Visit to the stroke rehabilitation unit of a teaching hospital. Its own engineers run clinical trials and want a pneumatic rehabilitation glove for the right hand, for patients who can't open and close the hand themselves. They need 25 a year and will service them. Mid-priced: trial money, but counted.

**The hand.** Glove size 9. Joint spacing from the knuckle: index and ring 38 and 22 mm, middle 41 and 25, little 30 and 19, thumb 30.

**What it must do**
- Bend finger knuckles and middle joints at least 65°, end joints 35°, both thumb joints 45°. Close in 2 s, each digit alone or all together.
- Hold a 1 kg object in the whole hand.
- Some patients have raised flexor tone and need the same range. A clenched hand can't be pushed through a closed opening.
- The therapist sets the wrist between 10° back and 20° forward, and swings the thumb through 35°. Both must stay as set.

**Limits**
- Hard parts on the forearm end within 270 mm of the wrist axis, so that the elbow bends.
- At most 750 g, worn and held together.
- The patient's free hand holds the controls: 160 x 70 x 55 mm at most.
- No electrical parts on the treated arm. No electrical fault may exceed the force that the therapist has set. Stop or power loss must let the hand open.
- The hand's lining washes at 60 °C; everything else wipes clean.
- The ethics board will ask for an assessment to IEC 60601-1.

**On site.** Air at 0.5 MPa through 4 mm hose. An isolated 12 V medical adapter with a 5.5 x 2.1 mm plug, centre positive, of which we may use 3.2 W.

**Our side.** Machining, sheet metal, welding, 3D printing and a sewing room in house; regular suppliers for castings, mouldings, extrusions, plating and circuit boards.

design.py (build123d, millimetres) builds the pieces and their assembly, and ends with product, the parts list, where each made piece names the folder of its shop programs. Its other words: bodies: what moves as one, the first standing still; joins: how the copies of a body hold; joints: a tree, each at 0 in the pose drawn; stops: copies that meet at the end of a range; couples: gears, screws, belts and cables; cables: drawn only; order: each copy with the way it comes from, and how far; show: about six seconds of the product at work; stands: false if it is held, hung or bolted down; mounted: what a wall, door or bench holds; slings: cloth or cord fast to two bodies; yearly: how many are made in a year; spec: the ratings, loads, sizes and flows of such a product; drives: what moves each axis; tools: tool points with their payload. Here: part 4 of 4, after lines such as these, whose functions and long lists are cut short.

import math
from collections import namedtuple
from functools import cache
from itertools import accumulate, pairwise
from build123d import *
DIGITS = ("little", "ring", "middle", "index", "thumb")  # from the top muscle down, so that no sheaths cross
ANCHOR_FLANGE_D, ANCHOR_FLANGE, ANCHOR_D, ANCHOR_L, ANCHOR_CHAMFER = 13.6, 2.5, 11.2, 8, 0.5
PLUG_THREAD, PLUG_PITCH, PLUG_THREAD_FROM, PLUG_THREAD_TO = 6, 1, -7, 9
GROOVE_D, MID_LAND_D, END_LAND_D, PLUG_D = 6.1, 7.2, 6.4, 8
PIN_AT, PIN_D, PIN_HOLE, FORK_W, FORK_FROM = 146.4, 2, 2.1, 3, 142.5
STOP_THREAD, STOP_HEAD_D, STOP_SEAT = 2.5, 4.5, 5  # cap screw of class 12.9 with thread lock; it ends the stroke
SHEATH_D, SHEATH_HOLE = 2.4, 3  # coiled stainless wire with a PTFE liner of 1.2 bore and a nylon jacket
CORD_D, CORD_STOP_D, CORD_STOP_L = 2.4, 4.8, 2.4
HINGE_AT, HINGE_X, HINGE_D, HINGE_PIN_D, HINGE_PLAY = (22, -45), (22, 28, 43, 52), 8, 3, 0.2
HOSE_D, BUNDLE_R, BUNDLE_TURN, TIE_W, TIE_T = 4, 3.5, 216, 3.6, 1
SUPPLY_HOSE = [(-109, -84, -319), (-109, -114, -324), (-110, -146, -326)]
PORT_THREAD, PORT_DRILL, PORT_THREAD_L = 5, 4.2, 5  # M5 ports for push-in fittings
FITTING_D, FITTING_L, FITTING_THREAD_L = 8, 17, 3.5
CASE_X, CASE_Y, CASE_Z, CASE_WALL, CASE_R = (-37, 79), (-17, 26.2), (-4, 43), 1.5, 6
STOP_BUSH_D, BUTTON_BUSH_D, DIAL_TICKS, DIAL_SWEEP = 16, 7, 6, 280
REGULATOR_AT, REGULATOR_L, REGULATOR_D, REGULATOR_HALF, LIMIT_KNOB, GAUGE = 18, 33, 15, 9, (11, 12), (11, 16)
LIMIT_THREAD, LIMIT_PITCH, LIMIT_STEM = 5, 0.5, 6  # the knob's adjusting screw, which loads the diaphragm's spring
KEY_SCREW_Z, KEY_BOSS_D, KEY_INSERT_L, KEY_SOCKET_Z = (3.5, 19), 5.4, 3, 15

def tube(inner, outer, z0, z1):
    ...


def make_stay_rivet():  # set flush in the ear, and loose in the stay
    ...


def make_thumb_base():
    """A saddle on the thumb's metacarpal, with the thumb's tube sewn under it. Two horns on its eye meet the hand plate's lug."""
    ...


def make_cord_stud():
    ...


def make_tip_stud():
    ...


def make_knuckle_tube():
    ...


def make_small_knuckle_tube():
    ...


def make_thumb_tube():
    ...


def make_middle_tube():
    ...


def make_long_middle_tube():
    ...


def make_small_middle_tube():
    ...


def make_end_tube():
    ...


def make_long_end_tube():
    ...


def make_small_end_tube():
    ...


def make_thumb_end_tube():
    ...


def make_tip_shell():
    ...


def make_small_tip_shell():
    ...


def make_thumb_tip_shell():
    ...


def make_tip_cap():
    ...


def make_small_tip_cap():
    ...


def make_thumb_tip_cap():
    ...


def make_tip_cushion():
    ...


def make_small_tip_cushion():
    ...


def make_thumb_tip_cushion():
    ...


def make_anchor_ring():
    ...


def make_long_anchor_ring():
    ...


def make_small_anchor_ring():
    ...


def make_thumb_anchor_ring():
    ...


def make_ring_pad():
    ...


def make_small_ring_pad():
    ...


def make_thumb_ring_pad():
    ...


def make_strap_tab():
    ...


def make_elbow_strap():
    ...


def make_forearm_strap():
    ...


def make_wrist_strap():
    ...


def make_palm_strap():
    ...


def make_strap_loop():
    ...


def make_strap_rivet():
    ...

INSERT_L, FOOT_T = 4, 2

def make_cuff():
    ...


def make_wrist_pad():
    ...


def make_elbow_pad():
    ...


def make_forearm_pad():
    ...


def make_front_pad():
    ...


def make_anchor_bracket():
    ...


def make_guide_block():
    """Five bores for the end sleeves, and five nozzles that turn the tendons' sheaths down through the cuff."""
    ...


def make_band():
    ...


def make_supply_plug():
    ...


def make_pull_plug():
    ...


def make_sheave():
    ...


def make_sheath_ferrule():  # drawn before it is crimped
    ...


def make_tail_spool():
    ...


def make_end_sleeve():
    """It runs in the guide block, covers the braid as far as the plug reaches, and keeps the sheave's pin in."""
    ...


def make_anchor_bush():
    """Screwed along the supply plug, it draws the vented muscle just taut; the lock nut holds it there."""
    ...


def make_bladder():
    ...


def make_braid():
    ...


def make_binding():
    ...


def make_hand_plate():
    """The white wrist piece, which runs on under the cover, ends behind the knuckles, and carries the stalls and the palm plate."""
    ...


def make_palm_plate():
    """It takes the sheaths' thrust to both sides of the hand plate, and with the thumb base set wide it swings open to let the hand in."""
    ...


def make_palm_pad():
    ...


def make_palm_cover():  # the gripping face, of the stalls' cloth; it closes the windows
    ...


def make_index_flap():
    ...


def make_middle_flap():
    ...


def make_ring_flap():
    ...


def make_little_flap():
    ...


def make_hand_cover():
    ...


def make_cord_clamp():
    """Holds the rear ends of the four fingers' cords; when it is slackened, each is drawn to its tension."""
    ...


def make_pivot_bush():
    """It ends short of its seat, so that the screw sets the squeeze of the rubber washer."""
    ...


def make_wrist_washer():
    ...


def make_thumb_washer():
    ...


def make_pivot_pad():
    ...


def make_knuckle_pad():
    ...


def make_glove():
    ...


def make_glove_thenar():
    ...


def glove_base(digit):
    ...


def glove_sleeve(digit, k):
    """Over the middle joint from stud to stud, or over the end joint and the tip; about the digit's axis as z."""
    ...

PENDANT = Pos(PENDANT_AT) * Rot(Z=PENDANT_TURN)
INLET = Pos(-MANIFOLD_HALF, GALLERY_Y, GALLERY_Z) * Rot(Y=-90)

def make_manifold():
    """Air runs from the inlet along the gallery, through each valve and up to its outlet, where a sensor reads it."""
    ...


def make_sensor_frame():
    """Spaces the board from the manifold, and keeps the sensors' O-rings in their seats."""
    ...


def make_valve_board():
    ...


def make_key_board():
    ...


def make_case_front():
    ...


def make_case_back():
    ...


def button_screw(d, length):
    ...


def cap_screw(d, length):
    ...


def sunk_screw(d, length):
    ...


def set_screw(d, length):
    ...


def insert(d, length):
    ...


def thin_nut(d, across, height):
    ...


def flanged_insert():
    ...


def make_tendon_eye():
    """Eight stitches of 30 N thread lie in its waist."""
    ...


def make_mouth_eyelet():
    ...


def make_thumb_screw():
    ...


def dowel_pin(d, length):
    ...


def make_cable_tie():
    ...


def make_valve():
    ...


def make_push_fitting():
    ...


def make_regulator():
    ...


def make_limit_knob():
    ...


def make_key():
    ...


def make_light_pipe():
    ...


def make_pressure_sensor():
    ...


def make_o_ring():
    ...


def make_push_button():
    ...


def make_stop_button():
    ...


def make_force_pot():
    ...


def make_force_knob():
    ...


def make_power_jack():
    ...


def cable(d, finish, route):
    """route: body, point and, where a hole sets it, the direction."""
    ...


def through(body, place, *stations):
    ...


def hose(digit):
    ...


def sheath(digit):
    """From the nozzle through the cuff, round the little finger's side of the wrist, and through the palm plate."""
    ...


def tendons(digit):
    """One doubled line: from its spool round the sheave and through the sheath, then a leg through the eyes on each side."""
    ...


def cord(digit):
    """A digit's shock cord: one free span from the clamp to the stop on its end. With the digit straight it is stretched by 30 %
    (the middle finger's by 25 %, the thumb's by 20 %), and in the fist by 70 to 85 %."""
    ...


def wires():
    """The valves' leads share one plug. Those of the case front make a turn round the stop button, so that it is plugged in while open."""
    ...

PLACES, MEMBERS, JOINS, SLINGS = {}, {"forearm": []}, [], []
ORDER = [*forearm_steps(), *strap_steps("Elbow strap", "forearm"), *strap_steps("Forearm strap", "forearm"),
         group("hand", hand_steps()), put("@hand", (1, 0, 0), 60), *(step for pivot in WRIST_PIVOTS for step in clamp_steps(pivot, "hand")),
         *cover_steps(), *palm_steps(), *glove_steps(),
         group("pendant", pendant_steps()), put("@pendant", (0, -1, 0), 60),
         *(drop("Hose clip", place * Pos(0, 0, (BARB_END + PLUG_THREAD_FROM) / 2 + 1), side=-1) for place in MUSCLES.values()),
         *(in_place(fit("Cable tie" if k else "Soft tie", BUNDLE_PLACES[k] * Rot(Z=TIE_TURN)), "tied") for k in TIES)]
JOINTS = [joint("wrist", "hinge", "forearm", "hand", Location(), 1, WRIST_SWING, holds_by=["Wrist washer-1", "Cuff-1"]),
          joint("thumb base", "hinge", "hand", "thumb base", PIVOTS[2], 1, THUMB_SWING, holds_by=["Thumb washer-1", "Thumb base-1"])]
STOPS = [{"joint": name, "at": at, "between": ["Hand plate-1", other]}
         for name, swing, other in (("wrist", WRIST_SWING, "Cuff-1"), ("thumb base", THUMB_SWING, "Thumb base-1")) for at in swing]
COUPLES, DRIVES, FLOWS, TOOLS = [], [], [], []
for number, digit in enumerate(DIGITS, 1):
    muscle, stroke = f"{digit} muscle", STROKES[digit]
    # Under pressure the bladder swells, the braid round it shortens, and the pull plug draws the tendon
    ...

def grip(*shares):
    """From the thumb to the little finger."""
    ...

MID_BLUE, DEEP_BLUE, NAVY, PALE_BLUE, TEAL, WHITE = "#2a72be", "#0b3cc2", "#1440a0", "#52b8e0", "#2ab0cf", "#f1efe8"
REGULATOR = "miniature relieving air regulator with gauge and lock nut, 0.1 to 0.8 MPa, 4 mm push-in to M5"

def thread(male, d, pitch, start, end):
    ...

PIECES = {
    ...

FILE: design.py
    "Tail screw": {"bought": "ISO7380 M2.5x8", "finish": "blackened steel"},
    "Insert M2": {"bought": "INSERT M2x3"},
    "Insert M2.5": {"bought": "INSERT M2.5x4"},
    "Insert M3": {"bought": "INSERT M3x4"},
    **{name: {"bought": size, "finish": "stainless steel"} for name, size in {
        "Button screw": "ISO7380 M2.5x6", "Clamp screw": "ISO10642 M3x10", "Set screw": "ISO4026 M3x5",
        "Valve screw": "ISO4762 M2x10", "Board screw": "ISO4762 M2.5x16", "Case screw": "ISO4762 M2.5x8", "Key board screw": "ISO4762 M2x4"}.items()},
    "Stop screw": {"bought": "ISO4762 M2.5x8", "finish": "blackened steel"},
    "Cord screw": {"bought": "ISO10642 M3x8", "finish": "stainless steel"},
    "Valve": {"bought": "3/2 solenoid valve 10 mm with base gasket, 0.4 mm seats, normally closed, vents when off, 12 V 0.5 W, 0.7 MPa",
              "material": "PBT-GF30", "finish": "grey plastic", "grams": 9},
    "Push-in fitting": {"bought": "push-in fitting M5 for 4 mm hose, with sealing ring", "material": "brass C360", "finish": "nickel",
                        "grams": 3, "threads": [thread(True, PORT_THREAD, 0.8, (0, 0, 0), (0, 0, -FITTING_THREAD_L))]},
    "Regulator": {"bought": REGULATOR, "material": "PBT-GF30", "finish": "black plastic", "grams": 20,
                  "threads": [thread(True, PORT_THREAD, 0.8, (0, 0, 0), (0, 0, -FITTING_THREAD_L)),
                              thread(False, LIMIT_THREAD, LIMIT_PITCH, (0, -REGULATOR_HALF, REGULATOR_AT),
                                     (0, LIMIT_STEM + 1 - REGULATOR_HALF, REGULATOR_AT))]},
    "Limit knob": {"bought": REGULATOR, "material": "aluminium 6061-T6", "finish": f"{MID_BLUE} anodised", "grams": 3,
                   "threads": [thread(True, LIMIT_THREAD, LIMIT_PITCH, (0, 0, 0), (0, 0, -LIMIT_STEM))]},
    "Key switch": {"bought": "tactile switch 6 x 6 SMD with a round cap of 6 mm, 1.6 N, 12 V 50 mA", "material": "PA6", "finish": "grey plastic",
                   "grams": 0.3},
    "Light pipe": {"bought": "panel light pipe 2 mm", "material": "PC", "finish": "clear"},
    "Pressure sensor": {"bought": "gauge pressure sensor SOP-6, 0 to 690 kPa, analogue, 5 V", "material": "PBT-GF30",
                        "finish": "black plastic", "grams": 0.4},
    "Sensor O-ring": {"bought": "ORING 3x1.5"},
    **{name: {"bought": kind, "material": "ABS", "finish": finish, "grams": 3,
              "threads": [thread(True, BUTTON_BUSH_D, 0.75, (0, 0, -CASE_WALL), (0, 0, 3))]}
       for name, kind, finish in (("Force pot", "panel potentiometer 9 mm, 10 kOhm, M7, knurled shaft", "grey plastic"),
                                  ("Start button", "momentary push switch M7, normally open, 24 V 1 A", "green plastic"))},
    "Force knob": {"bought": "push-on knob 13 mm for a knurled 6 mm shaft", "material": "ABS", "finish": "black plastic"},
    "Stop button": {"bought": "mushroom stop switch M16, latching, twist to release, normally closed, 24 V 1 A", "material": "ABS",
                    "finish": "red plastic", "grams": 10, "threads": [thread(True, STOP_BUSH_D, 1, (0, 0, -8), (0, 0, 0))]},
    "Stop nut": {"bought": "panel nut M16x1", "material": "PA6", "finish": "black plastic",
                 "threads": [thread(False, STOP_BUSH_D, 1, (0, 0, 0), (0, 0, 4))]},
    **{name: {"bought": f"panel nut M{d}x{pitch}", "material": "brass C360", "finish": "nickel",
              "threads": [thread(False, d, pitch, (0, 0, 0), (0, 0, 2))]}
       for name, d, pitch in (("Button nut", BUTTON_BUSH_D, 0.75), ("Jack nut", 8, 1))},
    "Power jack": {"bought": "JACK 5.5x2.1"},
}
PIECES["Supply plug"]["threads"] = [thread(True, PLUG_THREAD, PLUG_PITCH, (0, 0, PLUG_THREAD_FROM), (0, 0, PLUG_THREAD_TO))]
PIECES["Anchor bush"]["threads"] = [thread(False, PLUG_THREAD, PLUG_PITCH, (0, 0, -ANCHOR_FLANGE), (0, 0, ANCHOR_L))]


def copies(piece, shape):
    return [place * shape for place in PLACES[piece]]


if __name__ == "__main__":
    assembly = Compound(children=[
        *copies("Cuff", make_cuff()),  # Cuff
        *copies("Elbow pad", make_elbow_pad()),  # Elbow pad
        *copies("Forearm pad", make_forearm_pad()),  # Forearm pad
        *copies("Front pad", make_front_pad()),  # Front pad
        *copies("Wrist pad", make_wrist_pad()),  # Wrist pad
        *copies("Anchor bracket", make_anchor_bracket()),  # Anchor bracket
        *copies("Guide block", make_guide_block()),  # Guide block
        *copies("Band", make_band()),  # Band
        *copies("Supply plug", make_supply_plug()),  # Supply plug
        *copies("Pull plug", make_pull_plug()),  # Pull plug
        *copies("Bladder", make_bladder()),  # Bladder
        *copies("Braid", make_braid()),  # Braid
        *copies("Binding", make_binding()),  # Binding
        *copies("Sheath ferrule", make_sheath_ferrule()),  # Sheath ferrule
        *copies("Sheave", make_sheave()),  # Sheave
        *copies("End sleeve", make_end_sleeve()),  # End sleeve
        *copies("Anchor bush", make_anchor_bush()),  # Anchor bush
        *copies("Hand plate", make_hand_plate()),  # Hand plate
        *copies("Hand cover", make_hand_cover()),  # Hand cover
        *copies("Cord clamp", make_cord_clamp()),  # Cord clamp
        *copies("Pivot bush", make_pivot_bush()),  # Pivot bush
        *copies("Wrist washer", make_wrist_washer()),  # Wrist washer
        *copies("Thumb washer", make_thumb_washer()),  # Thumb washer
        *copies("Knuckle pad", make_knuckle_pad()),  # Knuckle pad
        *copies("Pivot pad", make_pivot_pad()),  # Pivot pad
        *copies("Palm plate", make_palm_plate()),  # Palm plate
        *copies("Palm pad", make_palm_pad()),  # Palm pad
        *copies("Palm cover", make_palm_cover()),  # Palm cover
        *copies("Mouth eyelet", make_mouth_eyelet()),  # Mouth eyelet
        *copies("Index flap", make_index_flap()),  # Index flap
        *copies("Middle flap", make_middle_flap()),  # Middle flap
        *copies("Ring flap", make_ring_flap()),  # Ring flap
        *copies("Little flap", make_little_flap()),  # Little flap
        *copies("Thumb base", make_thumb_base()),  # Thumb base
        *copies("Knuckle tube", make_knuckle_tube()),  # Knuckle tube
        *copies("Small knuckle tube", make_small_knuckle_tube()),  # Small knuckle tube
        *copies("Thumb tube", make_thumb_tube()),  # Thumb tube
        *copies("Middle tube", make_middle_tube()),  # Middle tube
        *copies("Long middle tube", make_long_middle_tube()),  # Long middle tube
        *copies("Small middle tube", make_small_middle_tube()),  # Small middle tube
        *copies("End tube", make_end_tube()),  # End tube
        *copies("Long end tube", make_long_end_tube()),  # Long end tube
        *copies("Small end tube", make_small_end_tube()),  # Small end tube
        *copies("Thumb end tube", make_thumb_end_tube()),  # Thumb end tube
        *copies("Tip shell", make_tip_shell()),  # Tip shell
        *copies("Small tip shell", make_small_tip_shell()),  # Small tip shell
        *copies("Thumb tip shell", make_thumb_tip_shell()),  # Thumb tip shell
        *copies("Tip cap", make_tip_cap()),  # Tip cap
        *copies("Small tip cap", make_small_tip_cap()),  # Small tip cap
        *copies("Thumb tip cap", make_thumb_tip_cap()),  # Thumb tip cap
        *copies("Tip cushion", make_tip_cushion()),  # Tip cushion
        *copies("Small tip cushion", make_small_tip_cushion()),  # Small tip cushion
        *copies("Thumb tip cushion", make_thumb_tip_cushion()),  # Thumb tip cushion
        *copies("Anchor ring", make_anchor_ring()),  # Anchor ring
        *copies("Long anchor ring", make_long_anchor_ring()),  # Long anchor ring
        *copies("Small anchor ring", make_small_anchor_ring()),  # Small anchor ring
        *copies("Thumb anchor ring", make_thumb_anchor_ring()),  # Thumb anchor ring
        *copies("Ring pad", make_ring_pad()),  # Ring pad
        *copies("Small ring pad", make_small_ring_pad()),  # Small ring pad
        *copies("Thumb ring pad", make_thumb_ring_pad()),  # Thumb ring pad
        *copies("Stay rivet", make_stay_rivet()),  # Stay rivet
        *copies("Glove", make_glove()),  # Glove
        *copies("Glove thenar", make_glove_thenar()),  # Glove thenar
        *copies("Glove thumb", glove_base("thumb")),  # Glove thumb
        *copies("Glove index", glove_base("index")),  # Glove index
        *copies("Glove middle", glove_base("middle")),  # Glove middle
        *copies("Glove ring", glove_base("ring")),  # Glove ring
        *copies("Glove little", glove_base("little")),  # Glove little
        *copies("Glove in middle tube", glove_sleeve("index", 1)),  # Glove in middle tube
        *copies("Glove in long middle tube", glove_sleeve("middle", 1)),  # Glove in long middle tube
        *copies("Glove in small middle tube", glove_sleeve("little", 1)),  # Glove in small middle tube
        *copies("Glove in end tube", glove_sleeve("index", 2)),  # Glove in end tube
        *copies("Glove in long end tube", glove_sleeve("middle", 2)),  # Glove in long end tube
        *copies("Glove in small end tube", glove_sleeve("little", 2)),  # Glove in small end tube
        *copies("Glove in thumb end tube", glove_sleeve("thumb", 1)),  # Glove in thumb end tube
        *copies("Cord stud", make_cord_stud()),  # Cord stud
        *copies("Tip stud", make_tip_stud()),  # Tip stud
        *copies("Tendon eye", make_tendon_eye()),  # Tendon eye
        *copies("Strap tab", make_strap_tab()),  # Strap tab
        *copies("Strap loop", make_strap_loop()),  # Strap loop
        *copies("Strap rivet", make_strap_rivet()),  # Strap rivet
        *copies("Elbow strap", make_elbow_strap()),  # Elbow strap
        *copies("Forearm strap", make_forearm_strap()),  # Forearm strap
        *copies("Wrist strap", make_wrist_strap()),  # Wrist strap
        *copies("Palm strap", make_palm_strap()),  # Palm strap
        *copies("Cable tie", make_cable_tie()),  # Cable tie
        *copies("Soft tie", make_cable_tie()),  # Soft tie
        *copies("Manifold", make_manifold()),  # Manifold
        *copies("Valve", make_valve()),  # Valve
        *copies("Sensor frame", make_sensor_frame()),  # Sensor frame
        *copies("Valve board", make_valve_board()),  # Valve board
        *copies("Pressure sensor", make_pressure_sensor()),  # Pressure sensor
        *copies("Key board", make_key_board()),  # Key board
        *copies("Key switch", make_key()),  # Key switch
        *copies("Light pipe", make_light_pipe()),  # Light pipe
        *copies("Regulator", make_regulator()),  # Regulator
        *copies("Limit knob", make_limit_knob()),  # Limit knob
        *copies("Case front", make_case_front()),  # Case front
        *copies("Case back", make_case_back()),  # Case back
        *copies("Power jack", make_power_jack()),  # Power jack
        *copies("Push-in fitting", make_push_fitting()),  # Push-in fitting
        *copies("Sensor O-ring", make_o_ring()),  # Sensor O-ring
        *copies("Stop button", make_stop_button()),  # Stop button
        *copies("Stop nut", thin_nut(STOP_BUSH_D, 19, 4)),  # Stop nut
        *copies("Force pot", make_force_pot()),  # Force pot
        *copies("Force knob", make_force_knob()),  # Force knob
        *copies("Start button", make_push_button()),  # Start button
        *copies("Button nut", thin_nut(BUTTON_BUSH_D, 9, 2)),  # Button nut
        *copies("Jack nut", thin_nut(8, 10, 2)),  # Jack nut
        *copies("Hose clip", tube(HOSE_D, HOSE_D + 1, -1.5, 1.5)),  # Hose clip
        *copies("Lock nut", thin_nut(PLUG_THREAD, 10, 3)),  # Lock nut
        *copies("Clamp nut", flanged_insert()),  # Clamp nut
        *copies("Tendon pin", dowel_pin(PIN_D, PLUG_D)),  # Tendon pin
        *copies("Insert M2", insert(2, KEY_INSERT_L)),  # Insert M2
        *copies("Key board screw", cap_screw(2, 4)),  # Key board screw
        *copies("Insert M2.5", insert(2.5, INSERT_L)),  # Insert M2.5
        *copies("Insert M3", insert(3, INSERT_L)),  # Insert M3
        *copies("Button screw", button_screw(2.5, 6)),  # Button screw
        *copies("Clamp screw", sunk_screw(3, 10)),  # Clamp screw
        *copies("Set screw", set_screw(3, 5)),  # Set screw
        *copies("Stop screw", cap_screw(STOP_THREAD, 8)),  # Stop screw
        *copies("Cord stop", tube(CORD_D, CORD_STOP_D, 0, CORD_STOP_L)),  # Cord stop
        *copies("Hinge pin", tube(0.6 * HINGE_PIN_D, HINGE_PIN_D, 0, HINGE_X[3] - HINGE_X[0])),  # Hinge pin
        *copies("Thumb screw", make_thumb_screw()),  # Thumb screw
        *copies("Tail screw", button_screw(2.5, 8)),  # Tail screw
        *copies("Tail spool", make_tail_spool()),  # Tail spool
        *copies("Valve screw", cap_screw(2, 10)),  # Valve screw
        *copies("Board screw", cap_screw(2.5, 16)),  # Board screw
        *copies("Case screw", cap_screw(2.5, 8)),  # Case screw
        *copies("Cord screw", sunk_screw(3, 8)),  # Cord screw
    ])

# Supplies and what they feed. The compressor, with its filter, reservoir and relief valve, stands in its own cabinet.
# Air, 0.5 MPa: supply hose, regulator (0.1 to 0.5 MPa as set), gallery, valves 1 to 5, outlets, five hoses, supply plugs, bladders;
# each valve vents to the room.
# 12 V, 0.27 A: isolated medical adapter, power jack, plug J1, 0.5 A fuse and polarity diode on the valve board.
# 12 V valve rail, 0.21 A: through the stop button (J2) and relay K1 to the five valves (J3), each switched by a transistor (Q1 to Q5).
# The start button (J2) pulls K1 in, and K1 holds itself; after a stop or a loss of power the valves stay vented until the next start.
# K1's coil returns through Q6, which the watchdog U8 keeps on only while the controller pulses it. If the program hangs, or a pressure
# doesn't follow its valve, the pulses end: K1 drops, all muscles vent, and the buzzer BZ1 sounds.
# 5 V, 45 mA: regulator U1, for the controller U2, U8, BZ1, the force knob (J2), the sensors U3 to U7 and the key board (J4, I2C);
# U2 also reads the valve rail.
CABLES = [*map(hose, DIGITS), *(cable(SHEATH_D, f"{NAVY} plastic", sheath(digit)) for digit in DIGITS),
          *(run for digit in DIGITS for run in tendons(digit)), *map(cord, DIGITS), *wires(),
          cable(HOSE_D, "#2f8fe0 plastic", [*through("forearm", PENDANT * INLET, REGULATOR_L - 8, REGULATOR_L + 1),
                                            *(("forearm", p) for p in SUPPLY_HOSE)])]

product = {
    "name": "Pneumatic hand rehabilitation glove",
    "yearly": 25,
    "pieces": PIECES,
    "bodies": MEMBERS,
    "joins": JOINS,
    "joints": JOINTS,
    "stops": STOPS,
    "couples": COUPLES,
    "drives": DRIVES,
    "slings": SLINGS,
    "tools": TOOLS,
    "cables": CABLES,
    "order": ORDER,
    "show": [{"move": {**grip(0.5, 0.55, 0.7, 0.7, 0.7), "thumb base": 32}, "seconds": 1.5}, {"move": grip(0, 0, 0, 0, 0), "seconds": 1.2},
             {"move": {**grip(0.4, 0.52, 0, 0, 0), "thumb base": 15}, "seconds": 1.1},
             {"move": {**grip(0, 0, 0.75, 0.75, 0.75), "thumb base": 0, "wrist": -10}, "seconds": 1.3},
             {"move": {**grip(0, 0, 0, 0, 0), "wrist": 0}, "seconds": 1.2}],
    "stands": False,
    "mounted": ["Cuff-1"],  # strapped to the wearer, whose free hand holds the pendant; that is listed with the forearm
    "spec": {"grams": 600, "volts": 12, "watts": 3.2, "flows": FLOWS},
}
